**Kick-off: robot laser welding cell**

Sheet-metal job shops that make frames, tanks and cabinets in small batches can't find enough welders. They want a robot laser welding cell: an arm that carries a laser welding head with filler wire, and a cabinet with the laser, its cooling and the weld controls. They run the cell themselves and pay for its repairs. Wear, or an axis that overruns, should cost them a small part that they can change on site. We plan 200 cells a year.

Needs:
- Payload at the tool flange: 20 kg.
- Seams lie 700 to 900 mm above the floor, out to 1.5 m from the robot's own axis. The beam must be able to stand vertical there, and tilt at corners.
- The beam returns to the same point within ±0.1 mm.
- The robot is fixed to the floor within a 700 mm square.
- Filler wire up to 1.6 mm, and argon.
- Any stop, at the cabinet or at the robot's controller, ends beam, wire and motion. Cooling carries on.
- The cabinet rolls through a 700 mm gap, is no higher than 900 mm, and weighs at most 180 kg filled, so that one person can push it.
- Air with grinding dust and weld spatter.

Given interfaces:
- Laser source 1.5 kW (3U) and its water chiller (10U), both 19-inch rack units; the fibre ends in a QBH plug.
- The robot's controller comes separately, with 220 V three-phase servo drives, 24 V for brakes, and two-channel stop circuits.
- The cabinet has one 230 V, 32 A single-phase supply.

Factory cost aim: €30,000 without the controller.

We have machining, fabrication, assembly and paint in house. Suppliers nearby cover iron and light-alloy foundry work, forging, extrusion, plastics and rubber moulding, gear cutting, heat treatment, grinding and electronics. Drives and optics can be bought from stock.

**Design reasoning**

**From the seam back to the shoulder**

Three axes place the focus, two tilt the beam, and a sixth keeps the wire in line with the seam, so the arm has six.

With the beam vertical, the wrist centre stands 564 mm above the focus and 106 mm behind it. The arm has 760 mm from shoulder to elbow and √(200² + 795²) = 820 mm from elbow to wrist, and its shoulder lies 150 mm off the turning axis. Bolted to the floor, with the shoulder at 505 mm, it would reach a seam 900 mm high out to 1,512 mm, but only dead straight, where it can't steer. A column of 440 mm lifts the shoulder to 945 mm and gives √(1,580² − 519²) + 150 + 106 = 1,748 mm.

The column is 390 mm square, of 10 mm plate, on a 600 mm foot with four anchors. At J2's peak of 2,900 N·m its top turns by 0.015 mrad, or 0.03 mm at the wrist.

**Iron behind the elbow, aluminium in front**

J2 carries the most. With the arm level and my estimated masses (lower arm 40 kg, elbow with feeder and boom 47, forearm 18, wrist 4, payload 20), it needs 9.81 × (40 × 0.38 + 47 × 0.80 + 18 × 1.31 + 4 × 1.58 + 20 × 1.68) = 1,140 N·m. It is rated at 1,200. The 60 N·m left are worth 7.5 kg at the elbow. The bare elbow should weigh about 14 kg in aluminium; in iron it would gain over 20. So elbow, forearm and wrist are A356, while base, turret and lower arm are ductile iron, which is stiffer and cheaper.

**Torque, axis by axis**

- J1 lifts nothing. Stretched out, the arm has about 175 kg·m², so the peak of 2,400 N·m brings it to 172°/s in about 0.2 s. A 3 kW motor drives a hollow cycloidal reducer through a 25:75 gear pair, 107:1 in all.
- J2 has the same motor: 9.55 N·m × 161 = 1,538 N·m before losses.
- J3 needs 9.81 × (20 × 0.92 + 4 × 0.82 + 18 × 0.55 + 47 × 0.04) = 328 N·m for elbow, forearm, wrist and load, and is rated at 412, from a 1.5 kW motor and 126:1.
- J4 is rated at 76 N·m, J5 at 52 and J6 at 24. At 20 kg, J5 allows the load's centre 265 mm from its axis, or 165 mm in front of the flange. J6 allows it 120 mm off centre.

The main bearings of J1 to J5 come inside their bought reducers. J6's flange has its own crossed roller bearing.

**A wrist that stays hollow**

Water, gas, wire and the head's cable should go through the wrist, not round it. Motors at the wrist would give the shortest drive, but each is 118 mm long beside a housing of 100 mm, and they would close the bore. I put them in the forearm and drive by belts under two covers. The flange keeps a 44 mm bore.

Belts stretch, so J6 has 40 of its 50:1 behind them: a 10:1 planetary reducer and a 12:48 bevel set. Shims bring the bevel's play to 1 arcminute, which is 0.07 mm at the focus, 249 mm off the axis. With reducer and belts, J6 leaves about 0.07 mm each way.

**Wire, fibre and harness**

A wire feeder at the cabinet would push wire through several metres of liner. On the elbow, about 1.25 m is enough. The fibre hangs from a boom on the elbow and enters the head over a 100 mm radius. The motor harness rises through a 50 mm tube in J1. Its coil of 750 mm takes ±168°, or 224° per metre, and needs torsion cable.

**The head**

A galvanometer swings the beam ±0.5°, which at 360 mm focal length covers 6.3 mm across the seam and bridges uneven gaps. The protective window sits in a drawer, so it is changed without taking the optics apart.

**Stops that are meant to bend**

The owner pays for an overrun, so J1, J2 and J3 each end on a cheap part. J1 meets a soft steel pin of 30 mm. The drive's peak puts 2,400 / 0.203 = 11.8 kN on it, up to 63.5 mm above its root: 283 MPa, under the yield of S355. A runaway bends it, and it is drawn out by the thread in its tip. J2 has aluminium cups with 179 mm² of wall. The peak, 16.5 kN at 176 mm, gives 92 MPa; a runaway crushes the cup and spares the casting. J3 has a 25 mm pin, which is too thin: the peak, 1,030 / 0.11 = 9.4 kN up to 59.5 mm above its root, gives 364 MPa, and S355 of this size yields at 345. A pin of 27 mm would bring it to 289.

**Thirteen rack units through a 700 mm gap**

Source and chiller side by side would be 965 mm wide. Stacked, they take 578 mm of height between a floor at 80 mm and a deck at 661. Stop circuits and control board lie on the deck, under a hood with a sloping console. The body is 513 mm wide, with a skin of 1.5 mm sheet to keep the weight down. Hooks for hoses add 100 mm on one side.

The chiller draws air through both side panels and blows it out through its own duct. For 4.9 kW, 0.27 m³/s warms by 15 K and leaves the grille at 3.2 m/s.

**One stop for beam, wire and arm**

Each channel of the stop relay runs through a contact of the red button and one from the robot's controller. The relay drops two contactors in series ahead of the source, opens the robot's safe stop, and cuts the supply of wire drive, galvo and gas valve. The chiller has its own breaker ahead of the contactors, so the water runs on.

**Making 200 a year**

The cost aim rules out dies for the castings at this volume. All are sand cast with draft, the six main ones with cores, and most machined faces have 2 to 3 mm of stock. Cabinet, column, boom and feeder case are mostly laser-cut and bent, then welded or screwed. Stop pins, the bearing seat, two special pulleys and most tubes are turned. J1's gears are hobbed and case-hardened. The head's main parts are milled or turned from 6061. Gaskets are cut from rubber sheet, which needs no mould. Motors, reducers, bearings, belts, optics and safety relays are bought.

**Building it, and getting back in**

The turret is bolted from below, through J1's reducer, before the base goes on the column. Then come J1's motor, J2's drive, and lower arm, elbow, forearm and wrist in turn. The harness is pulled in before the covers close. The wrist's belts are changed under their covers. J4's belt runs round the wrist motors' cables and the head's hoses and cable, which must be unplugged and drawn back first: the price of a hollow forearm.

**Check against the brief**

- Payload 20 kg: to be tested. On estimated masses J2 has 5% in hand with the load at the flange, but only 2% with it 165 mm in front, so the arm must be weighed.
- Seams out to 1.5 m: met with the wrist behind the focus, 1,748 mm at 900 mm height. Just missed in the worst heading, with the wrist beyond the focus: 1,488 mm. Such a seam must be welded from its other end, with the head turned half round. The wrist, which also stands 112 mm to the side, then lies √(106² + 112²) = 154 mm behind the focus, and the arm reaches √(1,580² − 519²) + 150 + 154 = 1,796 mm. If the shops can't turn a seam round, the column must grow by about 100 mm, as with 40 the arm would be all but straight there.
- Tilt at corners: not shown. At 1.5 m and 900 mm high, the arm is straight once the beam's top leans outward by about 25°, so the shops have to name the angles they need.
- Beam within ±0.1 mm: missed on paper if points are approached from either side, and to be tested. J6 alone may use 0.07. J1's gear pair, drawn with 0.24 mm of play, adds 0.24 / 75 / 35.75 × 1,500 / 2 = 0.07 at 1.5 m. It needs less play, or the programs one fixed side of approach; the other drives' play is still to be added.
- Floor square of 700 mm: met, 600.
- Wire 1.6 mm and argon: met; the tip's bore is 1.8. The reel and its hose to the feeder are the owner's.
- Stops: met by the circuit for emergency stops; to be proved on each cell. The control board alone ends the wire at a guard stop or ordinary halt, and the beam too at a halt that leaves the drives on; its program must be shown to do both.
- Gap of 700 mm: met, 620 over hooks and pulls. Height 900 mm: met, 787 over the stop button.
- Cabinet 180 kg: to be tested. I estimate about 170, of which source and chiller are 96.
- Supply: met only with a power factor above 0.90; at 1 it is 6,600 W / 230 V = 28.7 A. The rated currents of source and chiller have to be added up.
- Rack units, QBH plug and controller: met, with a 13U rack, a QBH socket, and connectors on the base.
- Dust and spatter: to be tested. Gaskets and shaft seals guard arm and head, but the cabinet's vents are open. Those in the side panels need filter mats behind steel mesh, and the chiller's 0.27 m³/s has to be measured through them.
- Repairs on site: met for window, wrist belts and overruns of J1 and J2, and for J3 once its pin is thicker. Missed for overruns of J4 to J6, which have no stops, only the controller's limits, and can tear leads and hoses. Each needs a stop with a cheap part that bends before a lead or hose is taut; as J4 and J6 turn through 380° and 440°, theirs must travel along for part of the way. The model below still lacks these stops, J3's thicker pin and the vent filters, and can't be released without them. J4's belt is slow work.
- Cost: not costed; the parts list has to be priced before release. Sand castings, bent sheet and stock drives serve it.

Two more weak spots. The elbow's large pilot bores are milled, and have to be gauged and recut to fit. The contactors have 8.5 mm of air under the cabinet's tray, which sags about 2 mm under a leaning hand.

design.py (build123d, millimetres) builds the pieces and their assembly, and ends with product, the parts list, where each made piece names the folder of its shop programs. Its other words: bodies: what moves as one, the first standing still; joins: how the copies of a body hold; joints: a tree, each at 0 in the pose drawn; couples: gears, screws, belts and cables; cables: drawn only; order: each copy with the way it comes from, and how far; show: about six seconds of the product at work; stands: false if it is held, hung or bolted down; mounted: what a wall, door or bench holds; yearly: how many are made in a year; spec: the ratings, loads, sizes and flows of such a product; drives: what moves each axis; tools: tool points with their payload; unit: two parts of one bought reducer or screw. Part 1 of 6:

FILE: design.py
"""Robot laser welding cell: a six-axis arm on a pedestal, with welding head, wire feeder and laser cabinet."""

import math
from functools import cache

from build123d import *


# ---- Axes and pose
PEDESTAL_H = 440
J2_OUT, J2_UP, LOWER_ARM, J4_UP, FOREARM, J6_OUT = 150, 505, 760, 200, 795, 100
J1_POSE, J2_POSE, J3_POSE, J5_POSE = 2.5, 29.5, 3, 57.5
FIT, PRESS = 0.02, 0.03  # play of a pilot, off the shaft, and grip of a press fit
ZERO_D, ZERO_DEPTH = 3, 6  # each axis is set to zero with a gauge whose two pins bridge the joint
CORD, RECESS = 2, 1.5  # O-rings between faces are squeezed by a quarter
MOTOR_RING, HUB_RING, GEAR_RING, MOTOR_RECESS = 110, 46, 162, 115.5  # their bores, and the recess of the first
PITCH = {3: 0.5, 4: 0.7, 5: 0.8, 6: 1, 8: 1.25, 10: 1.5, 12: 1.75, 16: 2}
TAP_DRILL = {3: 2.5, 4: 3.3, 5: 4.2, 6: 5, 8: 6.8, 10: 8.5, 12: 10.2, 16: 14}
CLEAR = {3: 3.4, 4: 4.5, 5: 5.5, 6: 6.6, 8: 9, 10: 11, 12: 13.5, 16: 18}
TOP, SIDE, FRONT = Plane.XY, Plane.YZ, Plane.XZ  # heights on them run along +z, +x and forward (-y)
DRAFT_ANGLE = 1.2
DRAFT = math.tan(math.radians(DRAFT_ANGLE))
CUT = Mode.SUBTRACT
MIDDLE = ((0, 0),)


def ring_of(d, count, start=0, centre=(0, 0)):
    turns = [math.radians(start + 360 * k / count) for k in range(count)]
    return [(centre[0] + d / 2 * math.cos(t), centre[1] + d / 2 * math.sin(t)) for t in turns]


def grid_of(us, vs):
    return [(u, v) for u in us for v in vs]


def belt_centres(pitch, teeth, small, large):
    """Distance of two pulleys that a toothed belt of so many teeth fits."""
    step, c = (large - small) * pitch / (2 * math.pi), pitch * teeth / 2
    for _ in range(30):
        a = math.asin(step / c)
        c = (pitch * (teeth - (small + large) / 2) - 2 * a * step) / (2 * math.cos(a))
    return c


# ---- Pedestal
FOOT_W, PLATE_T, ANCHORS, PEDESTAL_CLIP = 600, 20, grid_of((-260, 260), (-260, 260)), (-204, 90)
COLUMN_W, COLUMN_T, COLUMN_R, PEDESTAL_TOP_W = 390, 10, 13, 436

# ---- Servo motors: flange, pilot, bolt circle and shaft to the usual frames 130 and 60
FRAME_130 = dict(width=130, corner=164, flange=12, pilot=110, spigot=5, circle=145, screw=8, shaft=22, out=50, key=6, brake=35, cap=25, cap_d=84)
FRAME_60 = dict(width=60, corner=80, flange=7, pilot=50, spigot=3, circle=70, screw=5, shaft=14, out=30, key=5, brake=32, cap=22, cap_d=56)
SERVOS = {"Large": FRAME_130 | dict(length=210), "Elbow": FRAME_130 | dict(length=150), "J4": FRAME_60 | dict(length=148), "Wrist": FRAME_60 | dict(length=118)}

# ---- Base and J1
BASE_W, BASE_T, BASE_REAR, DRUM_D, DRUM_H, BASE_WALL = 375, 25, 235, 352, 148, 11
BASE_BOLTS, BASE_DOWELS = grid_of((-167.5, 167.5), (-167.5, 167.5)), [(-170, -120), (170, -120)]
NECK_W, NECK_H, BOX_W, BOX_Y, BOX_Z = 240, 134, 300, (262, 310), (25, 163)
BOX_SCREWS, CONNECTOR_T, BASE_CLIP, BASE_EARTHS = grid_of((-140, 0, 140), (35, 153)), 4, (28, 134), ((115, 100), (138, 215))
# The stop is a soft pin: it stands the drive's peak, and a runaway at full speed and reach, 770 J, bends it by 23 degrees at 33 kN. It is then drawn
# upward and renewed, with J1 at zero, through a niche in the back of the turret
J1_STOP_AT, J1_STOP_D, J1_STOP_Z, J1_STOP_ROOT, J1_STOP_SWING, FLAP_T, DOG_W, DOG_Z = (0, 203), 30, (34, 148), 84, 22, 3, 48, 138
J1_SEAT, J1_DECK = 100, 82
J1_UNIT = dict(body=224, flange=262, thick=18, circle=244, screws=12, m=10, below=32, above=36, out_d=204, face=43, bore=101, out_m=10, bolt_seat=-16, drain=-23, out_at=[at for turn in (-19, -6, 7) for at in ring_of(182, 3, turn)])
J1_FACE = J1_SEAT + J1_UNIT["face"]
J1_MODULE, J1_PINION, J1_WHEEL, J1_RATIO, J1_MOTOR_ANGLE = 2, 25, 75, 36.75, -60
J1_OFFSET = J1_MODULE * (J1_PINION + J1_WHEEL) / 2
J1_MOTOR = ring_of(2 * J1_OFFSET, 1, J1_MOTOR_ANGLE)[0]
J1_INPUT_D, J1_INPUT_BORE, J1_GEAR_Z, J1_GEAR_W, J1_GEAR_SCREWS, J1_NIPPLE, J1_PLUG = 100, 70, 149, 18, ring_of(86, 6), (-22, 55), (44, 40)
TUBE_D, TUBE_BORE, BACKLASH = 55, 50, 0.12
DRAIN_Z, DRAIN_D, DRAIN_L = J1_SEAT + J1_UNIT["drain"], 8, 75  # grease goes in over the gears, and leaves from the bottom of the reducer by a pipe

# ---- Turret and J2
SKIRT_D, SKIRT_Z, TUB_D, TUB_WALL, TUB_FLOOR, HUB_TOP, RIM_Z = 440, (150, 174), 400, 9, 162, 200, 293
TUB_ROWS = [(165, 0, 0), (240, -5, -8), (320, -17, -27), (420, -33, -54), (505, -46, -78), (560, -54, -92)]  # height and centre of the leaning wall
RING_D, RING_X, WEB_T, PAD_X = 256, (-112, -45), 13, 205
REEL_SCREWS, COVER_SCREWS, LID_SCREWS = grid_of((-42, 62), (207, 268)), [(-104, 221), (-86, 279), (40, 219), (40, 281), (159, 221), (159, 279)], [(-64, 150), (34, 160), (112, 114), (150, 62)]
COVER_OUTLINE, COVER_DEPTH, HARNESS_HOLE = [(-118, 210, 12), (170, 210, 12), (170, 290, 12), (-96, 290, 24)], 48, (42, (-90, 250))
J2_SEAT, LID_CLIP = -82, (-70, 100)
J2_UNIT = dict(body=186, flange=222, thick=16, circle=204, screws=16, m=8, below=20, above=55, out_d=160, face=60, bore=36, out_m=10, out_at=ring_of(124, 12, 15))
J2_FACE, J2_RATIO, J2_PLUG = J2_SEAT - J2_UNIT["face"], 161, (-J2_OUT, J2_UP + 76)
# An aluminium cup comes between each lug of the lower arm and the turret, 1 degree past the range: the forward one rides on its lug, the rear one stands on the turret.
# It yields at 30 kN, where the drive's peak gives 17; a runaway and the fall with it, 450 J, crush it by 15, or 5 degrees, and iron would meet iron only after 7. It is then renewed
BUFFER_D, BUFFER_WALL, BUFFER_L, BUFFER_X, LUG_FLAT, J2_FRONT_STOP, REAR_BUFFER = 22, 3, 30, -102, 26, 131, (176, -110.4)  # radius and angle of the rear one's mouth

# ---- Lower arm: height, outer face, inner face, half width
ARM_ROWS = [(0, -181, -115, 122), (65, -184, -115, 118), (130, -195, -118, 105), (200, -208, -125, 91), (290, -217, -131, 81), (380, -215, -130, 78),
            (470, -201, -122, 79), (560, -179, -107, 82), (630, -161, -93, 86), (700, -149, -82, 90), (LOWER_ARM, -145, -78, 92)]
ARM_WALL, ARM_EDGE, ARM_RELIEF = 7, 12, 44
ARM_HUBS = [dict(z=0, web=-158, room=180, seat=-174, cover=208, circle=194), dict(z=LOWER_ARM, web=-102, room=132, seat=-139, cover=160, circle=146)]
ARM_WINDOWS = [[(-28, 150, 18), (28, 150, 18), (0, 176, 30)], [(0, 590, 20), (22, 632, 16), (-22, 632, 16)]]
ARM_SCOOPS, SCOOP_DEPTH = [[(0, 85, 74), (0, 180, 42)], [(0, 690, 60), (0, 592, 34)]], 6
ARM_LUG, ARM_BLOCK, ARM_CLIPS = (-56, 196), [(6, 158, 6), (51, 145, 6), (65, 185, 6), (16, 197, 6)], ((255, -228), (520, -206))
# The harness is clamped on the axes of J2 and J3, so that it lies still in the arm and its two loops keep their span
HARNESS_D, GUARD_T, GUARD_LIP, ARM_EARTH, ARM_EARTH_X = 35, 2.5, 4, (-26, 153), -139
HUB_CLIP = (-HARNESS_D / 2 - 11, 0)
# The J3 stop meets radial faces of the elbow: the drive's peak gives it 320 MPa, and a runaway, 180 J, bends it by 9 degrees at 22 kN
J3_STOP, J3_STOP_D, J3_STOP_X, J3_STOP_ROOT, J3_LUGS, LUG_R, LUG_X = (28, LOWER_ARM - 106), 25, (-126, -32), -92, ((196, -1), (83.5, 1)), 124, -47

# ---- Elbow, J3 and J4; distances along the forearm count forward from J3
J3_SEAT = -48
J3_UNIT = dict(body=134, flange=162, thick=12, circle=148, screws=12, m=6, below=29, above=26, out_d=112, face=34, bore=36, out_m=8, out_at=ring_of(84, 12, 15))
J3_FACE, J3_RATIO, CUP_D, CUP_BORE, CUP_X, J3_PLUG = J3_SEAT - J3_UNIT["face"], 126, 186, 172, 52, (-9, 0)
BARREL_D, BARREL_RIM_D, BARREL_END, CASE_F, CASE_FLOOR, STRUT_X, ELBOW_WALL = 128, 156, 302, (56, 104), 95, 44, 7
J4_SEAT = 280
J4_UNIT = dict(body=118, flange=142, thick=10, circle=130, screws=12, m=5, below=28, above=19, out_d=100, face=25, bore=65, out_m=6, out_at=ring_of(84, 8, 22.5))
J4_FACE, J4_RATIO, J4_INPUT_F, J4_BELT_F, J4_BORE = J4_SEAT + J4_UNIT["face"], 50, 243, 70.5, 57
BELT_PITCH, BELT_W, PULLEY_W, GROOVE_W, GROOVE_DEPTH, PITCH_LINE = 5, 9, 11, 3, 2.2, 0.57
TOOTH_W = {"HTD 5M": 2.6, "5GT": 2.9}  # J4 and J5 have belts HTD 5M; those of J6 are 5GT, for their small play
J4_BELT, J4_CASE_ANGLE = (85, 24, 56), -10  # teeth of the belt and of its two pulleys
J4_MOTOR = ring_of(2 * belt_centres(BELT_PITCH, *J4_BELT), 1, J4_CASE_ANGLE, (0, J4_UP))[0]
CASE_SCREWS = ring_of(118, 5, J4_CASE_ANGLE + 12, (0, J4_UP))[1:4] + ring_of(96, 4, J4_CASE_ANGLE - 90, J4_MOTOR)[:3]
DRIVE_TUBE_SCREWS, J4_PULLEY_SCREWS, J4_PLATE_SCREWS = ring_of(87, 6), ring_of(66, 6, 30), [(0, -37), (-37, 10), (37, 0)]
WINDOW, LEAD_NOTCH_W, LEAD_NOTCH = (33, 31.5), 16, {"J4": 42, "Wrist": 47}  # a small motor goes through a window, and its leads, which stand out to 39, through a notch
BOOM_Z, BOOM_SCREWS, PORT, PORT_X, PORT_SCREWS = 280, grid_of((-38, 38), (-226, -149)), (-138, 78), 60, ring_of(52, 4, 45)
PORT_HOLE, PORT_BORE, J4_ZERO = 36, 40, Plane((0, 0, 0), x_dir=(0, -1, 0), z_dir=Vector(0, 0, -1).rotate(Axis.Y, -30))
STAND_X, STAND_SCREWS = 26, [(84, 78), (112, 46), (122, 84)]
MOTOR_PLATE_T, WASHER_T, TENSION, PLATE_SCREWS = 5, 0.8, 1.5, [(41, 0), (-41, 14), (-41, -14)]
PLATE_OUTLINE = [(41, 0, 7), (24, 24, 7), (-24, 24, 7), (-41, 14, 7), (-41, -14, 7), (-24, -24, 7), (24, -24, 7)]

# ---- Forearm, J5 and J6; the side outline is wrapped round circles (y, z, radius), a negative one being hollow
FORE_OUTLINE = [(-336, -8, 28), (-362, 50, 54), (-480, -396, 500), (-FOREARM, 0, 58), (-465, -130, -140)]
FORE_X, FORE_WEB_X, FORK_X, FORE_WALL, FORE_RIM, COVER_WALL = (-82, 66), (-74, 58), (-52, 49), 6, 8, 4
FORE_COVER_DEPTH, GASKET_T, GASKET_GAP = (28, 33), 1.5, 1.25  # on their gaskets the covers clear all that turns by 3 or more
FORE_HUB_D, FORE_HUB_F, HUB_PILOT, HUMP_FLOOR, HUMP_F, TUBE_SCREW_F, FORE_BULGE = 128, 323, 4, 25, 572, 314, 1.6
J5_SEAT, HUMP_HOLE, HUMP_HOLES, LEAD_HOLES, TOOLING_HOLES, DRIVER_HOLES = -60, 22, [(0, -338), (0, -510)], ((8, -4), (6, 4.5)), [(-340, -8), (-590, 14)], J4_UNIT["out_at"][1:3]
LEAD_SQUEEZE, PLUG_SQUEEZE = 1.8, 1  # by which the grommets and stoppers are larger than their holes
J5_UNIT = dict(body=72, flange=92, thick=6, circle=82, screws=12, m=3, below=22, above=9, out_d=58, face=12, bore=15, out_m=5, out_at=ring_of(44, 6))
J5_FACE, J5_RATIO, J5_BELT_X, J6_BELT_X = J5_SEAT + J5_UNIT["face"], 100, -89.5, (74, 86.5)
J5_BELT, J6_FIRST_BELT, J6_SECOND_BELT = (163, 24, 24), (98, 32, 40), (130, 24, 24)
MOTOR_Z, STEP_Z = 63, 52
J5_MOTOR = (-FOREARM + math.sqrt(belt_centres(BELT_PITCH, *J5_BELT) ** 2 - MOTOR_Z**2), MOTOR_Z)
STEP_AT = (-FOREARM + math.sqrt(belt_centres(BELT_PITCH, *J6_SECOND_BELT) ** 2 - STEP_Z**2), STEP_Z)
J6_MOTOR = (STEP_AT[0] + math.sqrt(belt_centres(BELT_PITCH, *J6_FIRST_BELT) ** 2 - (MOTOR_Z - STEP_Z) ** 2), MOTOR_Z)
SEAT_CIRCLE, SEAT_TURN, SEAT_X = 47, 72, (36, 63)
SEAT_SCREWS = ring_of(SEAT_CIRCLE, 3, SEAT_TURN)
RIM_SCREWS = [(-316, 25), (-344, -28), (-715, -33), (-832, -36), (-832, 36), (-700, 69), (-585, 86)]
FORE_COVER_SCREWS, RIM_INSET, COVER_LAND = ([(-600, -8), (-470, 17), (-380, 97), *RIM_SCREWS], [(-580, -4), (-425, 9), (-460, 97), *RIM_SCREWS]), 6.5, 10
WRIST_X, WRIST_D, NOSE_D, NOSE_F, WRIST_REAR, ROLLER_F, WRIST_PLUG = (-50, 46), 100, 94, 63, -51, (48, 61), (0, -30)
# The J5 reducer alone holds the wrist along its axis: the outer ring of the fork's bearing slides in its seat, 1.5 off the floor.
FORK_BEARING, FORK_BEARING_X, FORK_FLOAT, FORK_BORE = (75, 95, 10), (53, 63), 1.5, 88
# J6 has 40 of its 50 to 1 behind the belts: a planetary reducer of 10, and the bevel set. At the peak of 48 N m the last belt pulls 70 N, in a braked stop 83, of the 160 that it bears.
# Play at the focus, 249 off the axis: bevel 0.07, reducer 0.02, belts 0.03 and 0.02, or 0.07 each way in all. The pulleys are set on their keys in retaining compound.
J6_UNIT, J6_RATIO = dict(body=52, flange=72, thick=4, circle=64, screws=8, m=3, below=11, above=18.5, out_d=40, face=20.5, bore=13, out_m=4, out_at=ring_of(30, 6)), 10
# The bevel set is ground and matched, and two shims set its play to 1 arcminute; that of the pinion lies under the reducer's flange, and moves no bearing. At J6's peak the
# teeth have 400 MPa at the root and 1520 on the flank (1070 at rated torque), and tilt the reducer's output with 27 N m of the 40 that it bears. The spiral teeth are drawn straight
BEVEL_MODULE, BEVEL_PINION, BEVEL_WHEEL, BEVEL_FACE, BEVEL_SHIFT, BEVEL_PLAY, BEVEL_PINS_F, SHIM_T = 1.5, 12, 48, 10, 0.35, 0.01, 35, 0.5
PINION_TURN, PINION_FLANGE_T, PINION_WAY, WHEEL_ROOM, WHEEL_ROOM_F = 180 + 180 / BEVEL_PINION, 4, (56, 18), 74, 4
CARTRIDGE_X, CARTRIDGE_D, CARTRIDGE_SCREWS, WRIST_BOLT_X = (43.5, 66), 74, ring_of(J6_UNIT["circle"], 4, 45), J5_FACE + 6
J6_SEAT = CARTRIDGE_X[1] + SHIM_T
J6_FACE = J6_SEAT - J6_UNIT["face"]
RETAINER_F, RETAINER_GAP, RETAINER_SCREWS = 70, 0.3, ring_of(87, 8, 22.5)  # the retainer stands off the nose, so that its screws clamp the split outer ring
FLANGE_SPIGOT, FLANGE_BORE, FLANGE_SCREWS, FLANGE_PIN = 62, 44, ring_of(56, 8, 22.5), (0, 27)  # hollow tool flange, 62 h7 with 8 x M4 on 56

# ---- Boom, feeder and reel bracket
BOOM_W, BOOM_DEPTH, BOOM_T, BOOM_Y, BOOM_TOP, BOOM_TIP, BOOM_FOOT_T = 44, 32, 4, -178, 865, -500, 5
FEEDER_X, FEEDER_Y, FEEDER_Z, FEEDER_BEVEL, FEEDER_SEAM, FEEDER_T = (-45, 107), (28, 268), (300, 482), 14, 25, 1.5
FEEDER_SCREWS, WIRE_AT, FEED_ROLL = grid_of((54, 82), (50, 170)), (67, 367), (150, 347)
FEEDER_DOOR_SCREWS, DRIVE_SCREWS, STAND_T, FEEDER_PULL = grid_of((37,), (60, 236)), grid_of((92, 208), (322, 428)), 6, (150, 340)
FEEDER_WINDOW, FEEDER_LEAD, WALL_T, CLINCH_HOLE = ((67, 232), (382, 456)), (-10, 240), 2, 5.4
REEL_T, REEL_ANGLE, REEL_TIP, REEL_W, REEL_HUB, PLATE_BEND = 6, 43, (484, 529), 90, (288, 353), 10

# ---- Welding head: heights count along the beam from the swivel
SWIVEL, HEAD_TILT, SWIVEL_PIN_CIRCLE, SWIVEL_PIN_DEPTH = (-112, -36, -38), 33.5, 32, 9
SWIVEL_SCREWS, SWIVEL_PINS, BRACKET_PINS = ring_of(30, 4, 45), ring_of(SWIVEL_PIN_CIRCLE, 2), grid_of((-35,), (-20, 36))
BRACKET_X, BRACKET_Y, BRACKET_Z, BRACKET_T, BAR_W, BAR_T = 40, (-67, 95), (-114, -10, 4), 10, 24, 8
BRACKET_TOP_SCREWS, BRACKET_FRONT_SCREWS, BAR_SCREWS = grid_of((-35, 35), (-44, 60)), grid_of((-35, 35), (-100, -70)), grid_of((18,), (-102, -80))
BAR_KNEE, BAR_LEAN, BAR_L, BAR_EYE, FIBRE_D, FIBRE_REACH, FIBRE_BEND = -64, 30, 284, 268, 6, 32, 100
BODY_X, BODY_Y, BODY_Z, SPIGOT_D, BEAM_BORE = 28, 25, (-104, 35), 28, 16
GALVO_X, GALVO_Y, GALVO_Z, GALVO_AT, GALVO_SCREWS = (-77, 33), (-79, -25), (-104, -28), (0, -58), [(-14, 0), (14, 0)]
WOBBLE_Z, FOLD_AT, FOLD_LOCK, MIRROR_SEAT, LAMP_AT, GALVO_PIN = -54, (GALVO_AT[1], -78), -32, 20, (-44, -68), (13.5, 6.5)
LEVER_X, LEVER_T, LEVER_BACK, LEVER_ARMS, MIRROR_FLAT, MIRROR_GROOVE, FINE_PITCH = -43, 6, 15, (36, -13), 9, 18, 0.25
ADJUSTERS = [(LEVER_X, FOLD_AT[1] + arm) for arm in LEVER_ARMS]
GALVO_BOX_SCREWS, GALVO_LID_SCREWS, CAMERA_AT, SOCKET_AT = grid_of((-20, 20), (-90, -42)), grid_of((-73, 29), (-100, -32)), (-52, -40), (-62, -64)
LID_PANEL, LID_RECESS = (GALVO_X[0] + 20, GALVO_X[1] - 14, GALVO_Z[0] + 14, GALVO_Z[1] - 14, 5), 1
PRISM_X, PRISM_Y, PRISM_Z, PRISM_FOOT, PRISM_PLAY, LENS_SEAT = 9, 12, (-90, -42), 2, 0.1, 4.8
SOCKET_SCREWS, QBH_D, BAYONET_Z, BAYONET_TURN, PLUG_FLAT, PLUG_PORTS = ring_of(40, 4), 15.5, 8, 40, 15, [(0, 43), (0, 55)]
RECEIVER_W, RECEIVER_Z, WINDOW_W, WINDOW_Z, DRAWER_Z, WINDOW_SCREWS = 48, (66, 127), 48, (-160, -104), -133, grid_of((-18, 18), (-18, 18))
GAS_Z, WATER_AT, CONE_END, FOCUS_TUBE_END, NOZZLE_END, GUIDE_Y, CLAMP_Z, GUIDE_Z, WIRE_ANGLE = -169, (19.5, -66), -274, -395, -433, -52, (-298, -286), (-432, -404), 48
NOZZLE_BORE, NOZZLE_THREAD, DRAWER_FLAT, LOCK_W, LOCK_D = 10, 19, 9, 4.2, SPIGOT_D - 2  # the set screws stand in a groove of the nozzle tube and on a flat of the drawer
TUBE_LOCK, DRAWER_RING = WINDOW_Z[0] + 5, (21.6, (16, 18))
DRAWER_BORE, RING_LEAD, RING_LEAD_ANGLE = 24, 2, 15  # the drawer's O-ring enters by a lead-in to ISO 3601-2
RELIEF = 0.3  # collimator and nozzle tube bear on their shoulders, and their spigots end so far short of the floor
PIN_FLOAT = 0.5  # of each pair of dowels, one stands in a round hole, and the other in a slot that leaves it so much each way
WIRE_SPOT_D, WIRE_SPOT = 8, 7  # spot face on which the slanted bore of the wire tip is started
RECEIVER_SCREWS, RECEIVER_FOOT = WINDOW_SCREWS, 10  # four screws clamp the collimator between receiver and body; its faces stay shut up to 170 N m
# The fibre ends 80 before the collimating lens, and the beam comes to its focus 360 behind the focus lens, where the wire meets it.
# The galvo stands along the beam with its mirror at 45 degrees, so that the spot swings across the seam and the wire. A dowel clocks it within 0.04 degree, and its offset
# centres the beam in the nozzle one way. The other way, two fine screws rock a lever on the fold mirror and lock each other, from outside and with the lid on: a turn moves
# the focus 5, so 10 degrees of the key are a tenth of the 1.4 that is left all round. Fixed joints of head and wrist are set in flange sealant.
WOBBLE = 0.5  # of mirror and beam each way: 6 wide on the work

# ---- Cabinet, from the middle of its front edge on the floor
CABINET_AT, CAB_HALF, CAB_DEPTH, SKIN_T, FRAME_T = (1102, -985), 256.5, 950, 1.5, 3
FLOOR_Z, DECK_Z, DOOR_DEPTH, CORNER_R, POST_Y, POST_LEGS, POST_T = 80, 664, 30, 12, 36, (45, 30), 5
CONSOLE_Z, CONSOLE_DEPTH, CONSOLE_SLOPE, TRAY_Z, TRAY_RIM = 732, 310, 7.5, 724, 747
RACK_X, RACK_W, RACK_U, POST_MIDDLE = 232.5, 482.6, 44.45, (FLOOR_Z + DECK_Z - FRAME_T) / 2  # 19 inch rack of 13 units, 450 between the posts, IEC 60297
RACK_FOOT = POST_MIDDLE - 6.5 * RACK_U
RACK_HOLES, PANEL_HOLES = [RACK_FOOT + u * RACK_U + dz for u, dz in ((1, -6.35), (2, 6.35), (4, -6.35), (9, 6.35), (11, -6.35), (12, 6.35))], [POST_MIDDLE + v for v in (-170, -105, 105, 170)]
PANEL_Y, SHELF_Z, CASTERS, CASTER_HOLES = (POST_Y + 32, CAB_DEPTH - SKIN_T - 32), RACK_FOOT + 10 * RACK_U + 0.4, grid_of((-205, 205), (75, 865)), grid_of((-22, 22), (-16, 16))
DOOR_WINDOW, HANDLE_AT, HINGES_Z, HINGE_HOLES, CATCH_AT = ((-20, 216), (547, 643)), (-214, 372), (POST_MIDDLE - 215, POST_MIDDLE + 215), (-14, 14), (-222, 20)
LEAF_HOLES = {1: 16, -1: 11}  # from the hinge's pin, on the cabinet and on the door
HOOD_LINKS, HOOKS_Y, HOOK_W, HOOK_Z, HOOK_OUT, HOOK_T, GUN_REST_AT = (158, 851), (170, 560), 200, 500, 100, 3, (96, 470)
SCREEN_AT, BUTTONS_V, BUTTONS_U = (-128, 160), 165, (48, 100, 150, 192)
CONTROL_BOARD_AT, CONTROL_BOARD, BATTERY_BOARD_AT, BATTERY_BOARD, CELLS_Y = (-130, 400), (150, 100), (-82, 94), (80, 60), (15, -15)
BOARD_PLUGS = {"flow": (-60, 44), "source": (-44, 44), "wire": (-19, 43), "head": (8, 44), "robot": (32, 44), "gas": (52, 44), "inlet": (68, -26),
               "guard": (-54, -44), "screen": (-34, -44), "start": (0, -44), "inch": (14, -44), "stop": (44, -43)}
CONNECTORS, CONNECTOR_HOLES = grid_of((50,), (68, 120)), grid_of((-65, 65), (-16, 16))  # heavy connectors of size 24B
DECK_UNITS = {  # places and size
    "Power supply": ([(110, 400)], (97, 159, 30)), "Earth bar": ([(-200, 690)], (12, 70, 14)), "Gas valve": ([(120, 640)], (30, 50, 52)),
    "Safety relay": ([(-10, 215), (-165, 215)], (99, 114, 22.5)), "Chiller breaker": ([(-36, 770)], (70, 82, 36)), "Supply breaker": ([(46, 770)], (70, 82, 36))}
# The contactors lie on their sides, on a rib that also carries the tray; 8.5 of air is left over them, where a leaning hand, 250 N, sags it by about 2.
CONTACTOR, CONTACTORS_Y, CONTACTOR_Z, RIB_X, RIB_Y, RIB_H, RIB_FLANGES = (45, 78, 100), (655, 550), 27.5, -60, (495, 710), 58, (26, 36)
RIB_SCREWS = [(RIB_X - 17, y) for y in (RIB_Y[0] + 15, sum(RIB_Y) / 2, RIB_Y[1] - 15)]
CHILLER_HALF, CHILLER_DEPTH, DUCT_Z, DUCT_GAP, GRILLE_L = 222, 740, 420, 1, 78
GRILLE = grid_of(range(-168, 169, 84), range(98, 405, 13))
EARTH_AT, BREAKER_Y, BREAKER_FEET, PAD_T, CASTER_AXLE = (-190, 900), 923, grid_of((-47, 47), (0,)), 8, (-16, -44)
REAR_GLANDS, DECK_HOLES, HINGE_AT = grid_of(range(-192, 193, 48), (590,)), [(-120, 830), (120, 830)], (CAB_HALF + 4.5, DOOR_DEPTH + 1)
FIBRE_GLAND, FASCIA_HOLES, PANEL_PULL = 3, grid_of((-168, -58), (682,)), (884, 604)
VENT_MIDDLE, VENT_HALF, VENT_TOP, VENT_PITCH, VENT_ROWS, VENT_W = 487, 329, 318, 17, 10, 9

# ---- Where the links stand
BASE = Pos(0, 0, PEDESTAL_H)
TURRET = BASE * Rot(0, 0, J1_POSE)
ARM = TURRET * Pos(0, -J2_OUT, J2_UP) * Rot(J2_POSE, 0, 0)
ELBOW = ARM * Pos(0, 0, LOWER_ARM) * Rot(J3_POSE, 0, 0)
FORE = ELBOW * Pos(0, 0, J4_UP)
WRIST = FORE * Pos(0, -FOREARM, 0) * Rot(J5_POSE, 0, 0)
TOOL = WRIST * Pos(0, -J6_OUT, 0) * Rot(-90, 0, 0)  # on the flange's face, z toward the wrist
HEAD = TOOL * Pos(*SWIVEL) * Rot(HEAD_TILT, 0, 0)
CABINET = Pos(*CABINET_AT)
CONSOLE = CABINET * Pos(0, 0, CONSOLE_Z) * Rot(CONSOLE_SLOPE, 0, 0)


# ---------------------------------------------------------------- sketches and features
def outline(points):
    """A face inside the corners (u, v) or (u, v, radius)."""
    at, arcs = [Vector(p[0], p[1]) for p in points], []
    for k, p in enumerate(points):
        back, on = (at[k - 1] - at[k]).normalized(), (at[(k + 1) % len(at)] - at[k]).normalized()
        r, half = p[2] if len(p) > 2 else 0, math.radians(back.get_angle(on)) / 2
        arcs.append((at[k] + back * (r / math.tan(half)), at[k] + (back + on).normalized() * (r / math.sin(half) - r), at[k] + on * (r / math.tan(half))) if r else (at[k],))
    return joined(arcs)


def wrap(circles, grow=0):
    """A face inside a band that runs anticlockwise round the circles (u, v, radius), and inside those of a negative radius."""
    discs, normals, arcs = [(Vector(u, v), r + grow) for u, v, r in circles], [], []
    for (a, ra), (b, rb) in zip(discs, discs[1:] + discs[:1]):
        normals.append(math.atan2((b - a).Y, (b - a).X) - math.acos((ra - rb) / (b - a).length))
    for k, (centre, r) in enumerate(discs):
        sweep = (normals[k] - normals[k - 1]) % math.tau - math.tau * (r < 0)
        arcs.append([centre + Vector(math.cos(normals[k - 1] + sweep * f), math.sin(normals[k - 1] + sweep * f)) * r for f in (0, 0.5, 1)])
    return joined(arcs)


def joined(arcs):
    """The face inside a chain of corners and three-point arcs."""
    edges = []
    for arc, following in zip(arcs, arcs[1:] + arcs[:1]):
        if len(arc) == 3:
            edges.append(Edge.make_three_point_arc(*arc))
        if (arc[-1] - following[0]).length > 1e-6:
            edges.append(Edge.make_line(arc[-1], following[0]))
    face = Face(Wire(edges))
    return face if face.normal_at().Z > 0 else joined([arc[::-1] for arc in arcs[::-1]])


def rect(u0, u1, v0, v1, r=0):
    return outline([(u0, v0, r), (u1, v0, r), (u1, v1, r), (u0, v1, r)])


def slot(a, b, width):
    return wrap([(*a, width / 2), (*b, width / 2)])


def strip(path, t, r):
    """The section of a bent sheet: path is one of its faces, the metal lies to the left, and r is the inner radius."""
    at = [Vector(*p) for p in path]
    lefts = [Vector(0, 0, 1).cross(b - a).normalized() for a, b in zip(at, at[1:])]
    near, far = [], []
    for k, p in enumerate(at):
        a, b = lefts[max(k - 1, 0)], lefts[min(k, len(lefts) - 1)]
        q, turn = p + (a + b) * (t / (1 + a.dot(b))), a.cross(b).Z
        near.append((p.X, p.Y, 0 if abs(turn) < 1e-9 else r + t * (turn > 0)))
        far.append((q.X, q.Y, 0 if abs(turn) < 1e-9 else r + t * (turn < 0)))
    return outline(near + far[::-1])


def slab(plane, sketch, start, end, mode=Mode.ADD):
    """Extrudes one sketch, or several, between two heights on a plane."""
    faces = [plane.offset(start) * face for face in (sketch if isinstance(sketch, list) else [sketch])]
    extrude(Sketch(faces), amount=abs(end - start), dir=plane.z_dir * (end - start), mode=mode)


def drawn(plane, sketch, parting, *ends, angle=DRAFT_ANGLE):
    """A cast block along the plane's normal, which narrows from the parting to each of its ends."""
    halves = [Solid.extrude_taper(sketch, (0, 0, abs(end - parting)), angle) for end in ends]
    first, *rest = [half if end > parting else half.mirror(TOP) for half, end in zip(halves, ends)]
    return plane.offset(parting) * (first.fuse(*rest) if rest else first)


def block(xs, ys, zs, r=0, mode=Mode.ADD):
    slab(TOP, rect(*xs, *ys, r), *zs, mode)


def rod(plane, d, start, end, at=MIDDLE, mode=Mode.ADD):
    with Locations(plane.offset((start + end) / 2)), Locations(*at):
        Cylinder(d / 2, abs(end - start), mode=mode)


def bore(plane, d, start, end, at=MIDDLE):
    rod(plane, d, start, end, at, CUT)


def tap(plane, m, mouth, end, at=MIDDLE):
    """Blind threads, drilled three pitches deeper."""
    bore(plane, m, mouth, end, at)
    bore(plane, TAP_DRILL[m], mouth, end + math.copysign(3 * PITCH[m], end - mouth), at)


def turned(section, plane=TOP, at=(0, 0), edge=0, mode=Mode.ADD):
    """Revolves the corners (diameter, height) or (diameter, height, radius); edge breaks the outer square corners."""
    corners, points = [Vector(p[0] / 2, p[1]) for p in section], []
    sense = sum(a.cross(b).Z for a, b in zip(corners, corners[1:] + corners[:1]))
    for k, p in enumerate(corners):
        back, on = corners[k - 1] - p, corners[(k + 1) % len(corners)] - p
        if edge and p.X and len(section[k]) == 2 and abs(back.dot(on)) < 1e-9 and on.cross(back).Z * sense > 0 and min(back.length, on.length) > 2.2 * edge:
            points += [(q.X, q.Y) for q in (p + back.normalized() * edge, p + on.normalized() * edge)]
        else:
            points.append((p.X, p.Y, *section[k][2:]))
    place = plane.location * Pos(*at)
    revolve(place * (Plane.XZ * outline(points)), Axis.Z.located(place), mode=mode)


def seat(plane, d, mouth, floor, at=(0, 0), lead=0.8):
    """A bore that something fits in, with its lead-in."""
    turned([(0, mouth), (d + 2 * lead, mouth), (d, mouth + math.copysign(lead, floor - mouth)), (d, floor), (0, floor)], plane, at, mode=CUT)


def motor_seat(plane, face, floor, at):
    """The pilot of a large motor, behind the recess of its O-ring."""
    step = face + math.copysign(RECESS, floor - face)
    bore(plane, MOTOR_RECESS, face, step, [at])
    seat(plane, FRAME_130["pilot"], step, floor, at, 0.5)


def zero_hole(plane, face, at, way=1):
    """For a pin of the zeroing gauge; the face looks along the plane's normal times way."""
    bore(plane, ZERO_D, face + 3 * way, face - ZERO_DEPTH * way, [at])


def moved(points, centre):
    return [(u + centre[0], v + centre[1]) for u, v in points]


def motor_screws(frame, centre=(0, 0), turn=0):
    return ring_of(frame["circle"], 4, 45 + turn, centre)


def unit_screws(unit, centre=(0, 0)):
    return ring_of(unit["circle"], unit["screws"], 180 / unit["screws"], centre)


# ---------------------------------------------------------------- the arm's castings
# Each has its skin as cast, with draft from its parting and stock on the faces that are machined, and the room that its cores form.
STOCK = 3
J2_AT, J4_AT, J5_AT = (-J2_OUT, J2_UP), (0, J4_UP), (-FOREARM, 0)


@cache
def base_skin():
    with BuildPart() as skin:
        add(drawn(TOP, rect(-BASE_W / 2, BASE_W / 2, -BASE_W / 2, BASE_REAR, 8), BASE_T, -STOCK))
        turned([(0, 0), (DRUM_D + 16, 0), (DRUM_D + 16, BASE_T - 1), (DRUM_D, BASE_T + 2, 6), (DRUM_D - 5, DRUM_H, 3), (0, DRUM_H)])
        neck = drawn(TOP, rect(-NECK_W / 2 - 2, NECK_W / 2 + 2, 110, BOX_Y[0] + 5), BASE_T, 10, NECK_H)
        box = drawn(TOP, rect(-BOX_W / 2 - 3, BOX_W / 2 + 3, BOX_Y[0] - 3, BOX_Y[1] + 10), BASE_T, BOX_Z[0] - 2, BOX_Z[1])
        for body, r in ((neck, 10), (box, 8)):
            add(body.fillet(r, [edge for edge in body.edges().filter_by(Axis.Y) if abs(edge.center().Z - BASE_T) > 3]))
        split(bisect_by=FRONT.offset(-BOX_Y[1] - STOCK))
    return skin.part


@cache
def base_room():
    inside, deck = DRUM_D - 2 * BASE_WALL - 4, J1_UNIT["body"] - 2 * STOCK
    with BuildPart() as room:
        turned([(0, -40), (inside, -40), (inside, J1_DECK, 8), (deck, J1_DECK), (deck, J1_SEAT + STOCK), (J1_UNIT["flange"] + 4, J1_SEAT + STOCK),
                (J1_UNIT["flange"] + 12, J1_SEAT - 3), (inside, J1_SEAT - 3, 6), (inside, DRUM_H + 40), (0, DRUM_H + 40)])
        slab(FRONT, rect(-100, 100, BASE_T - 3, J1_SEAT - 22, 10), -100, -200)  # cable way under the deck
        slab(FRONT, rect(-NECK_W / 2 + BASE_WALL, NECK_W / 2 - BASE_WALL, BASE_T - 3, NECK_H - 16, 8), -180, -BOX_Y[0] + 8)
        slab(FRONT, rect(-NECK_W / 2 + BASE_WALL, NECK_W / 2 - BASE_WALL, BOX_Z[0] + 20, NECK_H - 16, 8), -200, -BOX_Y[0] - 20)
        slab(FRONT, rect(-BOX_W / 2 + 20, BOX_W / 2 - 20, BOX_Z[0] + 18, BOX_Z[1] - 18, 10), -BOX_Y[0] - BASE_WALL, -BOX_Y[1] - 40)
        turned([(0, 0), (72, 0), (62, J1_STOP_ROOT, 3), (0, J1_STOP_ROOT)], TOP, J1_STOP_AT, mode=CUT)  # boss of the stop
    return room.part


def stop_slot():
    """Leaves the J1 stop room to bend."""
    return Pos(*J1_STOP_AT) * slot((-J1_STOP_SWING, 0), (J1_STOP_SWING, 0), J1_STOP_D + 4)


def make_base():
    with BuildPart() as base:
        add(base_skin())
        add(base_room(), mode=CUT)
        block((-200, 200), (-200, 250), (-10, 0), mode=CUT)
        block((-160, 160), (BOX_Y[1], BOX_Y[1] + 10), (0, 200), mode=CUT)
        bore(TOP, J1_UNIT["flange"] + 16, J1_SEAT, J1_SEAT + 10)
        seat(TOP, J1_UNIT["body"], J1_SEAT, J1_SEAT - 20)
        bore(TOP, J1_UNIT["m"], J1_SEAT, J1_SEAT - 20, unit_screws(J1_UNIT))
        bore(TOP, CLEAR[16], 0, BASE_T, BASE_BOLTS)
        bore(TOP, 30, BASE_T - 1, BASE_T + 5, BASE_BOLTS)
        bore(TOP, 12, 0, BASE_T + 5, BASE_DOWELS)
        slab(TOP, stop_slot(), NECK_H - 17, NECK_H + 1, CUT)
        bore(TOP, J1_STOP_D, J1_STOP_ROOT, J1_STOP_Z[0], [J1_STOP_AT])
        zero_hole(SIDE, 2 - DRUM_D / 2, (0, 120), -1)
        bore(TOP, 6, J1_DECK, J1_SEAT, [BASE_CLIP])
        tap(FRONT, 5, -BOX_Y[1], -BOX_Y[1] + 10, BOX_SCREWS)
        tap(FRONT, 5, -BOX_Y[0] - BASE_WALL, 10 - BOX_Y[0] - BASE_WALL, BASE_EARTHS[:1])
        tap(TOP, 5, BASE_T, BASE_T - 10, BASE_EARTHS[1:])
        bore(SIDE, DRAIN_D + 0.5, -DRUM_D / 2 - 1, 26 - DRUM_D / 2, [(0, DRAIN_Z)])
    return base.part


def tub(d):
    return Solid.make_loft([Wire.make_circle(d / 2, Plane((x, y, z), x_dir=(0, 1, 0))) for z, x, y in TUB_ROWS])


def stop_niche(grow=0):
    """Over the J1 stop, as wide as the slot in which it bends."""
    half = J1_STOP_SWING + J1_STOP_D / 2 + 7
    return drawn(TOP, Pos(*J1_STOP_AT) * rect(-half - grow, half + grow, -J1_STOP_D / 2 - 7 - grow, 50, 19 + grow), RIM_Z + 7, DOG_Z)


LUG_SEAT = Plane(Rot(math.degrees(math.atan2(-ARM_LUG[0], ARM_LUG[1])), 0, 0) * Pos(BUFFER_X, -LUG_FLAT, math.hypot(*ARM_LUG)) * Rot(90, 0, 0))
LANDING = Plane(Pos(0, *J2_AT) * Rot(J2_FRONT_STOP, 0, 0) * LUG_SEAT.location * Pos(0, 0, BUFFER_L) * Rot(180, 0, 0))
REAR_SEAT = Plane(Pos(BUFFER_X, *J2_AT) * Rot(REAR_BUFFER[1], 0, 0) * Pos(0, BUFFER_L, REAR_BUFFER[0]) * Rot(90, 0, 0))
BUFFER_PADS = ((LANDING, 14), (REAR_SEAT, 40))  # and how deep they reach into the turret


@cache
def turret_skin():
    with BuildPart() as skin:
        add(tub(TUB_D))
        # the front wall sweeps down from the ring to the rim; on the left is a low dome
        slab(FRONT, outline([(-230, 160), (230, 160), (230, RIM_Z - 4), (176, RIM_Z - 4, 120), (62, 395, 300), (-26, 500, 60), (RING_X[1] - 2, 545), (RING_X[0] + 1, 545),
                             (RING_X[0] + 1, 284, 8), (-176, 284, 30), (-230, 215)]), -250, 320, Mode.INTERSECT)
        slab(SIDE, outline([(-330, 150), (230, 150), (230, RIM_Z - 2), (38, RIM_Z - 2, 20), (-40, J2_UP), (-J2_OUT, J2_UP), (-255, 550), (-330, 400)]), -250, 250, Mode.INTERSECT)
        turned([(0, RING_X[0]), (RING_D, RING_X[0], 3), (RING_D, RING_X[1] + STOCK, 8), (0, RING_X[1] + STOCK)], SIDE, J2_AT)
        turned([(0, SKIRT_Z[0]), (SKIRT_D, SKIRT_Z[0], 3), (SKIRT_D, SKIRT_Z[1], 5), (TUB_D + 3, SKIRT_Z[1], 10), (TUB_D - 12, SKIRT_Z[1] + 30), (0, SKIRT_Z[1] + 30)])
        slab(SIDE, rect(-70, 84, 186, 286, 10), 160, PAD_X + STOCK)  # pad of the reel bracket
        slab(SIDE, outline(COVER_OUTLINE), -90, -PAD_X - STOCK)  # pad of the cable cover
        block((-DOG_W / 2, DOG_W / 2), (-SKIRT_D / 2 + 3, -186), (DOG_Z, SKIRT_Z[0] + 2), 4)  # dog of the J1 stop
        bore(TOP, DRUM_D - 4, SKIRT_Z[0] - 1, TUB_FLOOR)
        rod(TOP, J1_UNIT["body"], J1_FACE - 4, TUB_FLOOR + 1)
        rod(TOP, 80, J1_FACE - 4, TUB_FLOOR + 1, [J1_MOTOR])
        rod(TOP, 18, RIM_Z - 20, RIM_Z + 2, LID_SCREWS)
        add(stop_niche(), mode=CUT)
        for pad, depth in BUFFER_PADS:
            rod(pad, BUFFER_D + 4, -depth, 0)
        bore(LANDING, BUFFER_D + 6, 0, BUFFER_L)
    return skin.part


@cache
def turret_room():
    floor = TUB_FLOOR + 12
    with BuildPart() as room:
        add(tub(TUB_D - 2 * TUB_WALL))
        slab(FRONT, outline([(-200, floor), (PAD_X - 22, floor), (PAD_X - 22, 290), (230, 300), (230, 555), (RING_X[0] + WEB_T, 555), (RING_X[0] + WEB_T, 274, 14), (-170, 274, 22), (-200, 236)]), -250, 320, Mode.INTERSECT)
        slab(SIDE, rect(-96, 158, 225, 273, 8), -RING_X[1] - 150, -PAD_X + 10)  # duct to the cable cover
        slab(SIDE, rect(-70, 140, 232, 268, 12), -150, -PAD_X - 30)
        rod(SIDE, RING_D + 2, RING_X[0], RING_X[1] + STOCK + 1, [J2_AT], CUT)
        slab(SIDE, outline([(-60, J2_UP - 20), (14, 290, 40), (44, 258, 12), (44, floor - 5), (62, floor - 5), (62, RIM_Z), (-30, J2_UP + 20)]), RING_X[0], RING_X[1] - 4, CUT)  # rib behind the ring
        rod(TOP, J1_UNIT["body"], floor - 1, HUB_TOP + STOCK, mode=CUT)
        slab(TOP, Pos(*J1_MOTOR) * Rot(0, 0, J1_MOTOR_ANGLE) * rect(-66, 66, -66, 66, 14), floor - 1, HUB_TOP + STOCK, CUT)
        slab(TOP, [slot(at, (at[0] * 1.2, at[1] * 1.2), 20) for at in LID_SCREWS], RIM_Z - 24, RIM_Z + 4, CUT)
        add(stop_niche(TUB_WALL), mode=CUT)
        for pad, depth in BUFFER_PADS:
            rod(pad, BUFFER_D + 18, -depth - 1, 14 * (pad is LANDING) + 4, mode=CUT)
    return room.part


@cache
def turret_bores():
    """Cored a little under their size."""
    with BuildPart() as cores:
        turned([(0, 100), (156, 100), (156, J1_GEAR_Z + J1_GEAR_W + 2, 4), (TUBE_D - 8, J1_GEAR_Z + J1_GEAR_W + 2), (TUBE_D - 8, HUB_TOP + 10), (0, HUB_TOP + 10)])
        turned([(0, J1_GEAR_Z), (53, J1_GEAR_Z, 3), (55, HUB_TOP + 10), (0, HUB_TOP + 10)], TOP, J1_MOTOR)
        turned([(0, -150), (J2_UNIT["flange"] - 2, -150), (J2_UNIT["flange"] - 2, J2_SEAT - STOCK), (J2_UNIT["body"] - 6, J2_SEAT - STOCK), (J2_UNIT["body"] - 6, J2_SEAT + 18),
                (104, J2_SEAT + 18), (104, -20), (0, -20)], SIDE, J2_AT)
    return cores.part

def make_turret():
    frame = FRAME_130
    with BuildPart() as turret:
        add(turret_skin())
        add(turret_room(), mode=CUT)
        add(turret_bores(), mode=CUT)
        seat(TOP, J1_UNIT["out_d"], J1_FACE - 4, J1_FACE)
        bore(TOP, GEAR_RING + 2 * CORD, J1_FACE, J1_FACE + RECESS)
        bore(TOP, 160, J1_FACE, J1_GEAR_Z + J1_GEAR_W + 4)
        bore(TOP, TUBE_D + 1, J1_FACE, HUB_TOP + 5)
        bore(TOP, 66, HUB_TOP, HUB_TOP + 5)
        bore(TOP, 10, J1_FACE, J1_FACE + 24, J1_UNIT["out_at"])  # the bolts come from below, through the reducer
        bore(TOP, TAP_DRILL[10], J1_FACE, HUB_TOP + 5, J1_UNIT["out_at"])
        zero_hole(SIDE, -SKIRT_D / 2, (0, sum(SKIRT_Z) / 2), -1)
        bore(TOP, frame["corner"] + 4, HUB_TOP, HUB_TOP + STOCK + 1, [J1_MOTOR])
        motor_seat(TOP, HUB_TOP, HUB_TOP - 6, J1_MOTOR)
        bore(TOP, 60, HUB_TOP, J1_GEAR_Z - 2, [J1_MOTOR])
        tap(TOP, 8, HUB_TOP, HUB_TOP - 16, motor_screws(frame, J1_MOTOR, J1_MOTOR_ANGLE))
        bore(TOP, 16, HUB_TOP, HUB_TOP + 5, [J1_NIPPLE, J1_PLUG])  # grease in and out
        bore(TOP, 6, HUB_TOP, HUB_TOP - 10, [J1_NIPPLE, J1_PLUG])
        bore(TOP, TAP_DRILL[6], HUB_TOP, J1_GEAR_Z, [J1_NIPPLE, J1_PLUG])
        bore(TOP, 24, RIM_Z, RIM_Z + 5, LID_SCREWS)
        tap(TOP, 5, RIM_Z, RIM_Z - 10, LID_SCREWS)
        # J2
        bore(SIDE, J2_UNIT["flange"] + 4, RING_X[0] - 1, J2_SEAT, [J2_AT])
        seat(SIDE, J2_UNIT["body"], J2_SEAT, J2_SEAT + J2_UNIT["below"] + 1, J2_AT)
        bore(SIDE, frame["corner"] + 4, RING_X[1], RING_X[1] + STOCK + 1, [J2_AT])
        motor_seat(SIDE, RING_X[1], J2_SEAT, J2_AT)
        bore(SIDE, 8, RING_X[1], RING_X[1] - 10.2, motor_screws(frame, J2_AT))
        bore(SIDE, TAP_DRILL[8], RING_X[1], RING_X[1] - 12.5, motor_screws(frame, J2_AT))  # blind, as the grease lies behind
        bore(SIDE, 6, RING_X[1], J2_SEAT + 15, [J2_PLUG])
        bore(SIDE, 8, J2_SEAT, J2_SEAT + 18, unit_screws(J2_UNIT, J2_AT))
        bore(SIDE, TAP_DRILL[8], J2_SEAT, RING_X[1] + STOCK + 1, unit_screws(J2_UNIT, J2_AT))
        zero_hole(FRONT, J2_OUT + RING_D / 2, (RING_X[0] + 12, J2_UP))
        tap(REAR_SEAT, 5, 0, -10)
        # pads
        block((PAD_X, PAD_X + 10), (-90, 100), (180, 300), mode=CUT)
        block((-PAD_X - 10, -PAD_X), (-130, 180), (200, 300), mode=CUT)
        tap(SIDE, 8, PAD_X, PAD_X - 13, REEL_SCREWS)
        tap(SIDE, 5, -PAD_X, -PAD_X + 11.5, COVER_SCREWS)
    return turret.part


def arm_section(z, outer, inner, half, edge):
    lean = half * DRAFT
    corners = [(outer, 0), (outer + lean, -half, edge), (inner - lean, -half, edge), (inner, 0), (inner - lean, half, edge), (outer + lean, half, edge)]
    return TOP.offset(z) * outline(corners)


@cache
def arm_skin():
    with BuildPart() as skin:
        loft([arm_section(*row, ARM_EDGE) for row in ARM_ROWS])
        for (z, outer, inner, half), way in ((ARM_ROWS[0], -1), (ARM_ROWS[-1], 1)):
            lean = half * DRAFT
            rim = outline([(outer, 0), (inner, 0), (inner - lean, half, ARM_EDGE), (outer + lean, half, ARM_EDGE)])
            revolve(TOP.offset(z) * rim, Axis((0, 0, z), (way, 0, 0)), 180)
        turned([(0, -100), (J3_UNIT["body"] + 14, -100), (J3_UNIT["body"] + 10, J3_FACE + 5), (0, J3_FACE + 6.5)], SIDE, (0, LOWER_ARM))
        turned([(0, -128), (56, -128), (42, -92, 4), (0, -91)], SIDE, ARM_LUG)  # lugs of the J2 stops
        rod(LUG_SEAT, BUFFER_D + 4, -LUG_FLAT + 8, 0)
        slab(SIDE, outline(ARM_BLOCK), -126, -92)
        for z, x in ARM_CLIPS:
            turned([(0, x + 26), (34, x + 26), (24, x - 1, 2), (0, x - 1.3)], SIDE, (0, z))
    return skin.part


def arm_scoops(grow):
    """From each hub cover to the far end of its window, the outer face is sunk."""
    with BuildPart() as scoops:
        slab(SIDE, [wrap(circles, grow) for circles in ARM_SCOOPS], -230, -120)
        loft([arm_section(z, outer + SCOOP_DEPTH + grow, inner + 20, half, ARM_EDGE - 8) for z, outer, inner, half in ARM_ROWS], mode=CUT)
    return scoops.part


@cache
def arm_room():
    rows = [(z, outer + ARM_WALL, inner - ARM_WALL, half - ARM_WALL) for z, outer, inner, half in ARM_ROWS]
    with BuildPart() as room:
        loft([arm_section(*row, ARM_EDGE - 4) for row in rows])
        for hub, r in zip(ARM_HUBS, (ARM_ROWS[0][3] - 2, ARM_ROWS[-1][3])):
            rod(SIDE, 2 * r + 4, -250, -50, [(0, hub["z"])], CUT)
        add(arm_scoops(ARM_WALL), mode=CUT)
        rod(SIDE, 46, J3_STOP_X[0] - 24, -60, [J3_STOP], CUT)  # boss of the J3 stop
        slab(FRONT, outline([(-100, 70), (-128, 70), (-141, 222), (-128, 262), (-100, 262)]), -120, 120, CUT)  # the wall is twice as thick under the lugs
        for window, depth in zip(ARM_WINDOWS, (-165, -136)):
            slab(SIDE, wrap(window), -260, depth)
        add(arm_scoops(0))
        turned([(0, ARM_EARTH_X), (16, ARM_EARTH_X), (20, ARM_EARTH_X + 16), (0, ARM_EARTH_X + 16)], SIDE, ARM_EARTH, mode=CUT)  # boss of the earth screw
    return room.part


@cache
def arm_pockets():
    with BuildPart() as pockets:
        turned([(0, -70), (J2_UNIT["body"] + 10, -70), (J2_UNIT["body"] + 10, J2_FACE + STOCK, 2), (0, J2_FACE + STOCK)], SIDE)
        for hub in ARM_HUBS:
            turned([(0, hub["seat"] - 50), (hub["room"], hub["seat"] - 50), (hub["room"], hub["web"] - 2, 6), (26, hub["web"] - 2), (22, hub["web"]), (0, hub["web"])], SIDE, (0, hub["z"]))
        for hub, face in zip(ARM_HUBS, (J2_FACE, J3_FACE)):
            turned([(0, face + 10), (ARM_RELIEF, face + 10), (ARM_RELIEF - 2, face - 2, 2), (0, face - 2)], SIDE, (0, hub["z"]))
    return pockets.part


def hub_screws(hub):
    return ring_of(hub["circle"], 4, 45, (0, hub["z"]))


def make_lower_arm():
    with BuildPart() as arm:
        add(arm_skin())
        add(arm_room(), mode=CUT)
        add(arm_pockets(), mode=CUT)
        for hub, unit, face in zip(ARM_HUBS, (J2_UNIT, J3_UNIT), (J2_FACE, J3_FACE)):
            centre = (0, hub["z"])
            bore(SIDE, unit["out_d"], face, face + 10, [centre])
            bore(SIDE, HUB_RING + 2 * CORD, face, face - RECESS, [centre])
            bore(SIDE, CLEAR[unit["out_m"]], face, hub["web"] - 3, moved(unit["out_at"], centre))
            bore(SIDE, 18, hub["web"], hub["web"] - 3, moved(unit["out_at"], centre))
            bore(SIDE, 6, face, hub["web"] - 3, [centre])  # grease nipple
            bore(SIDE, hub["cover"], hub["seat"], hub["seat"] - 40, [centre])
            tap(SIDE, 5, hub["seat"], hub["seat"] + 10, hub_screws(hub))
        bore(SIDE, 34, J3_STOP_ROOT, -70, [J3_STOP])
        bore(SIDE, J3_STOP_D, J3_STOP_X[0], J3_STOP_ROOT, [J3_STOP])
        zero_hole(FRONT, ARM_ROWS[0][3], (-140, 0))
        zero_hole(FRONT, -ARM_ROWS[-1][3], (-105, LOWER_ARM), -1)
        bore(SIDE, 10.5, -88, -104, [ARM_LUG])
        tap(LUG_SEAT, 5, 0, -10)
        for z, x in ARM_CLIPS:
            bore(SIDE, 25, x, x - 3, [(0, z)])
            tap(SIDE, 6, x, x + 11, [(0, z)])
        tap(SIDE, 5, ARM_EARTH_X, ARM_EARTH_X + 10, [ARM_EARTH])
    return arm.part


def make_edge_guard(window):
    """A rubber channel, pushed over the edge of a window of the lower arm."""
    ends = (min(z - r for _, z, r in window) - GUARD_LIP - 1, max(z + r for _, z, r in window) + GUARD_LIP + 1)
    face = [(SCOOP_DEPTH + a[1] + (b[1] - a[1]) * (z - a[0]) / (b[0] - a[0]), z) for z in ends for a, b in zip(ARM_ROWS, ARM_ROWS[1:]) if a[0] <= z < b[0]]
    with BuildPart() as guard:
        slab(FRONT, outline([(x - GUARD_T, z) for x, z in face] + [(x + ARM_WALL + GUARD_T + 1, z) for x, z in face[::-1]]), -60, 60)
        slab(SIDE, wrap(window, GUARD_LIP) - wrap(window, -GUARD_T), -260, -100, Mode.INTERSECT)
        add(arm_skin() - arm_room(), mode=CUT)
    return guard.part
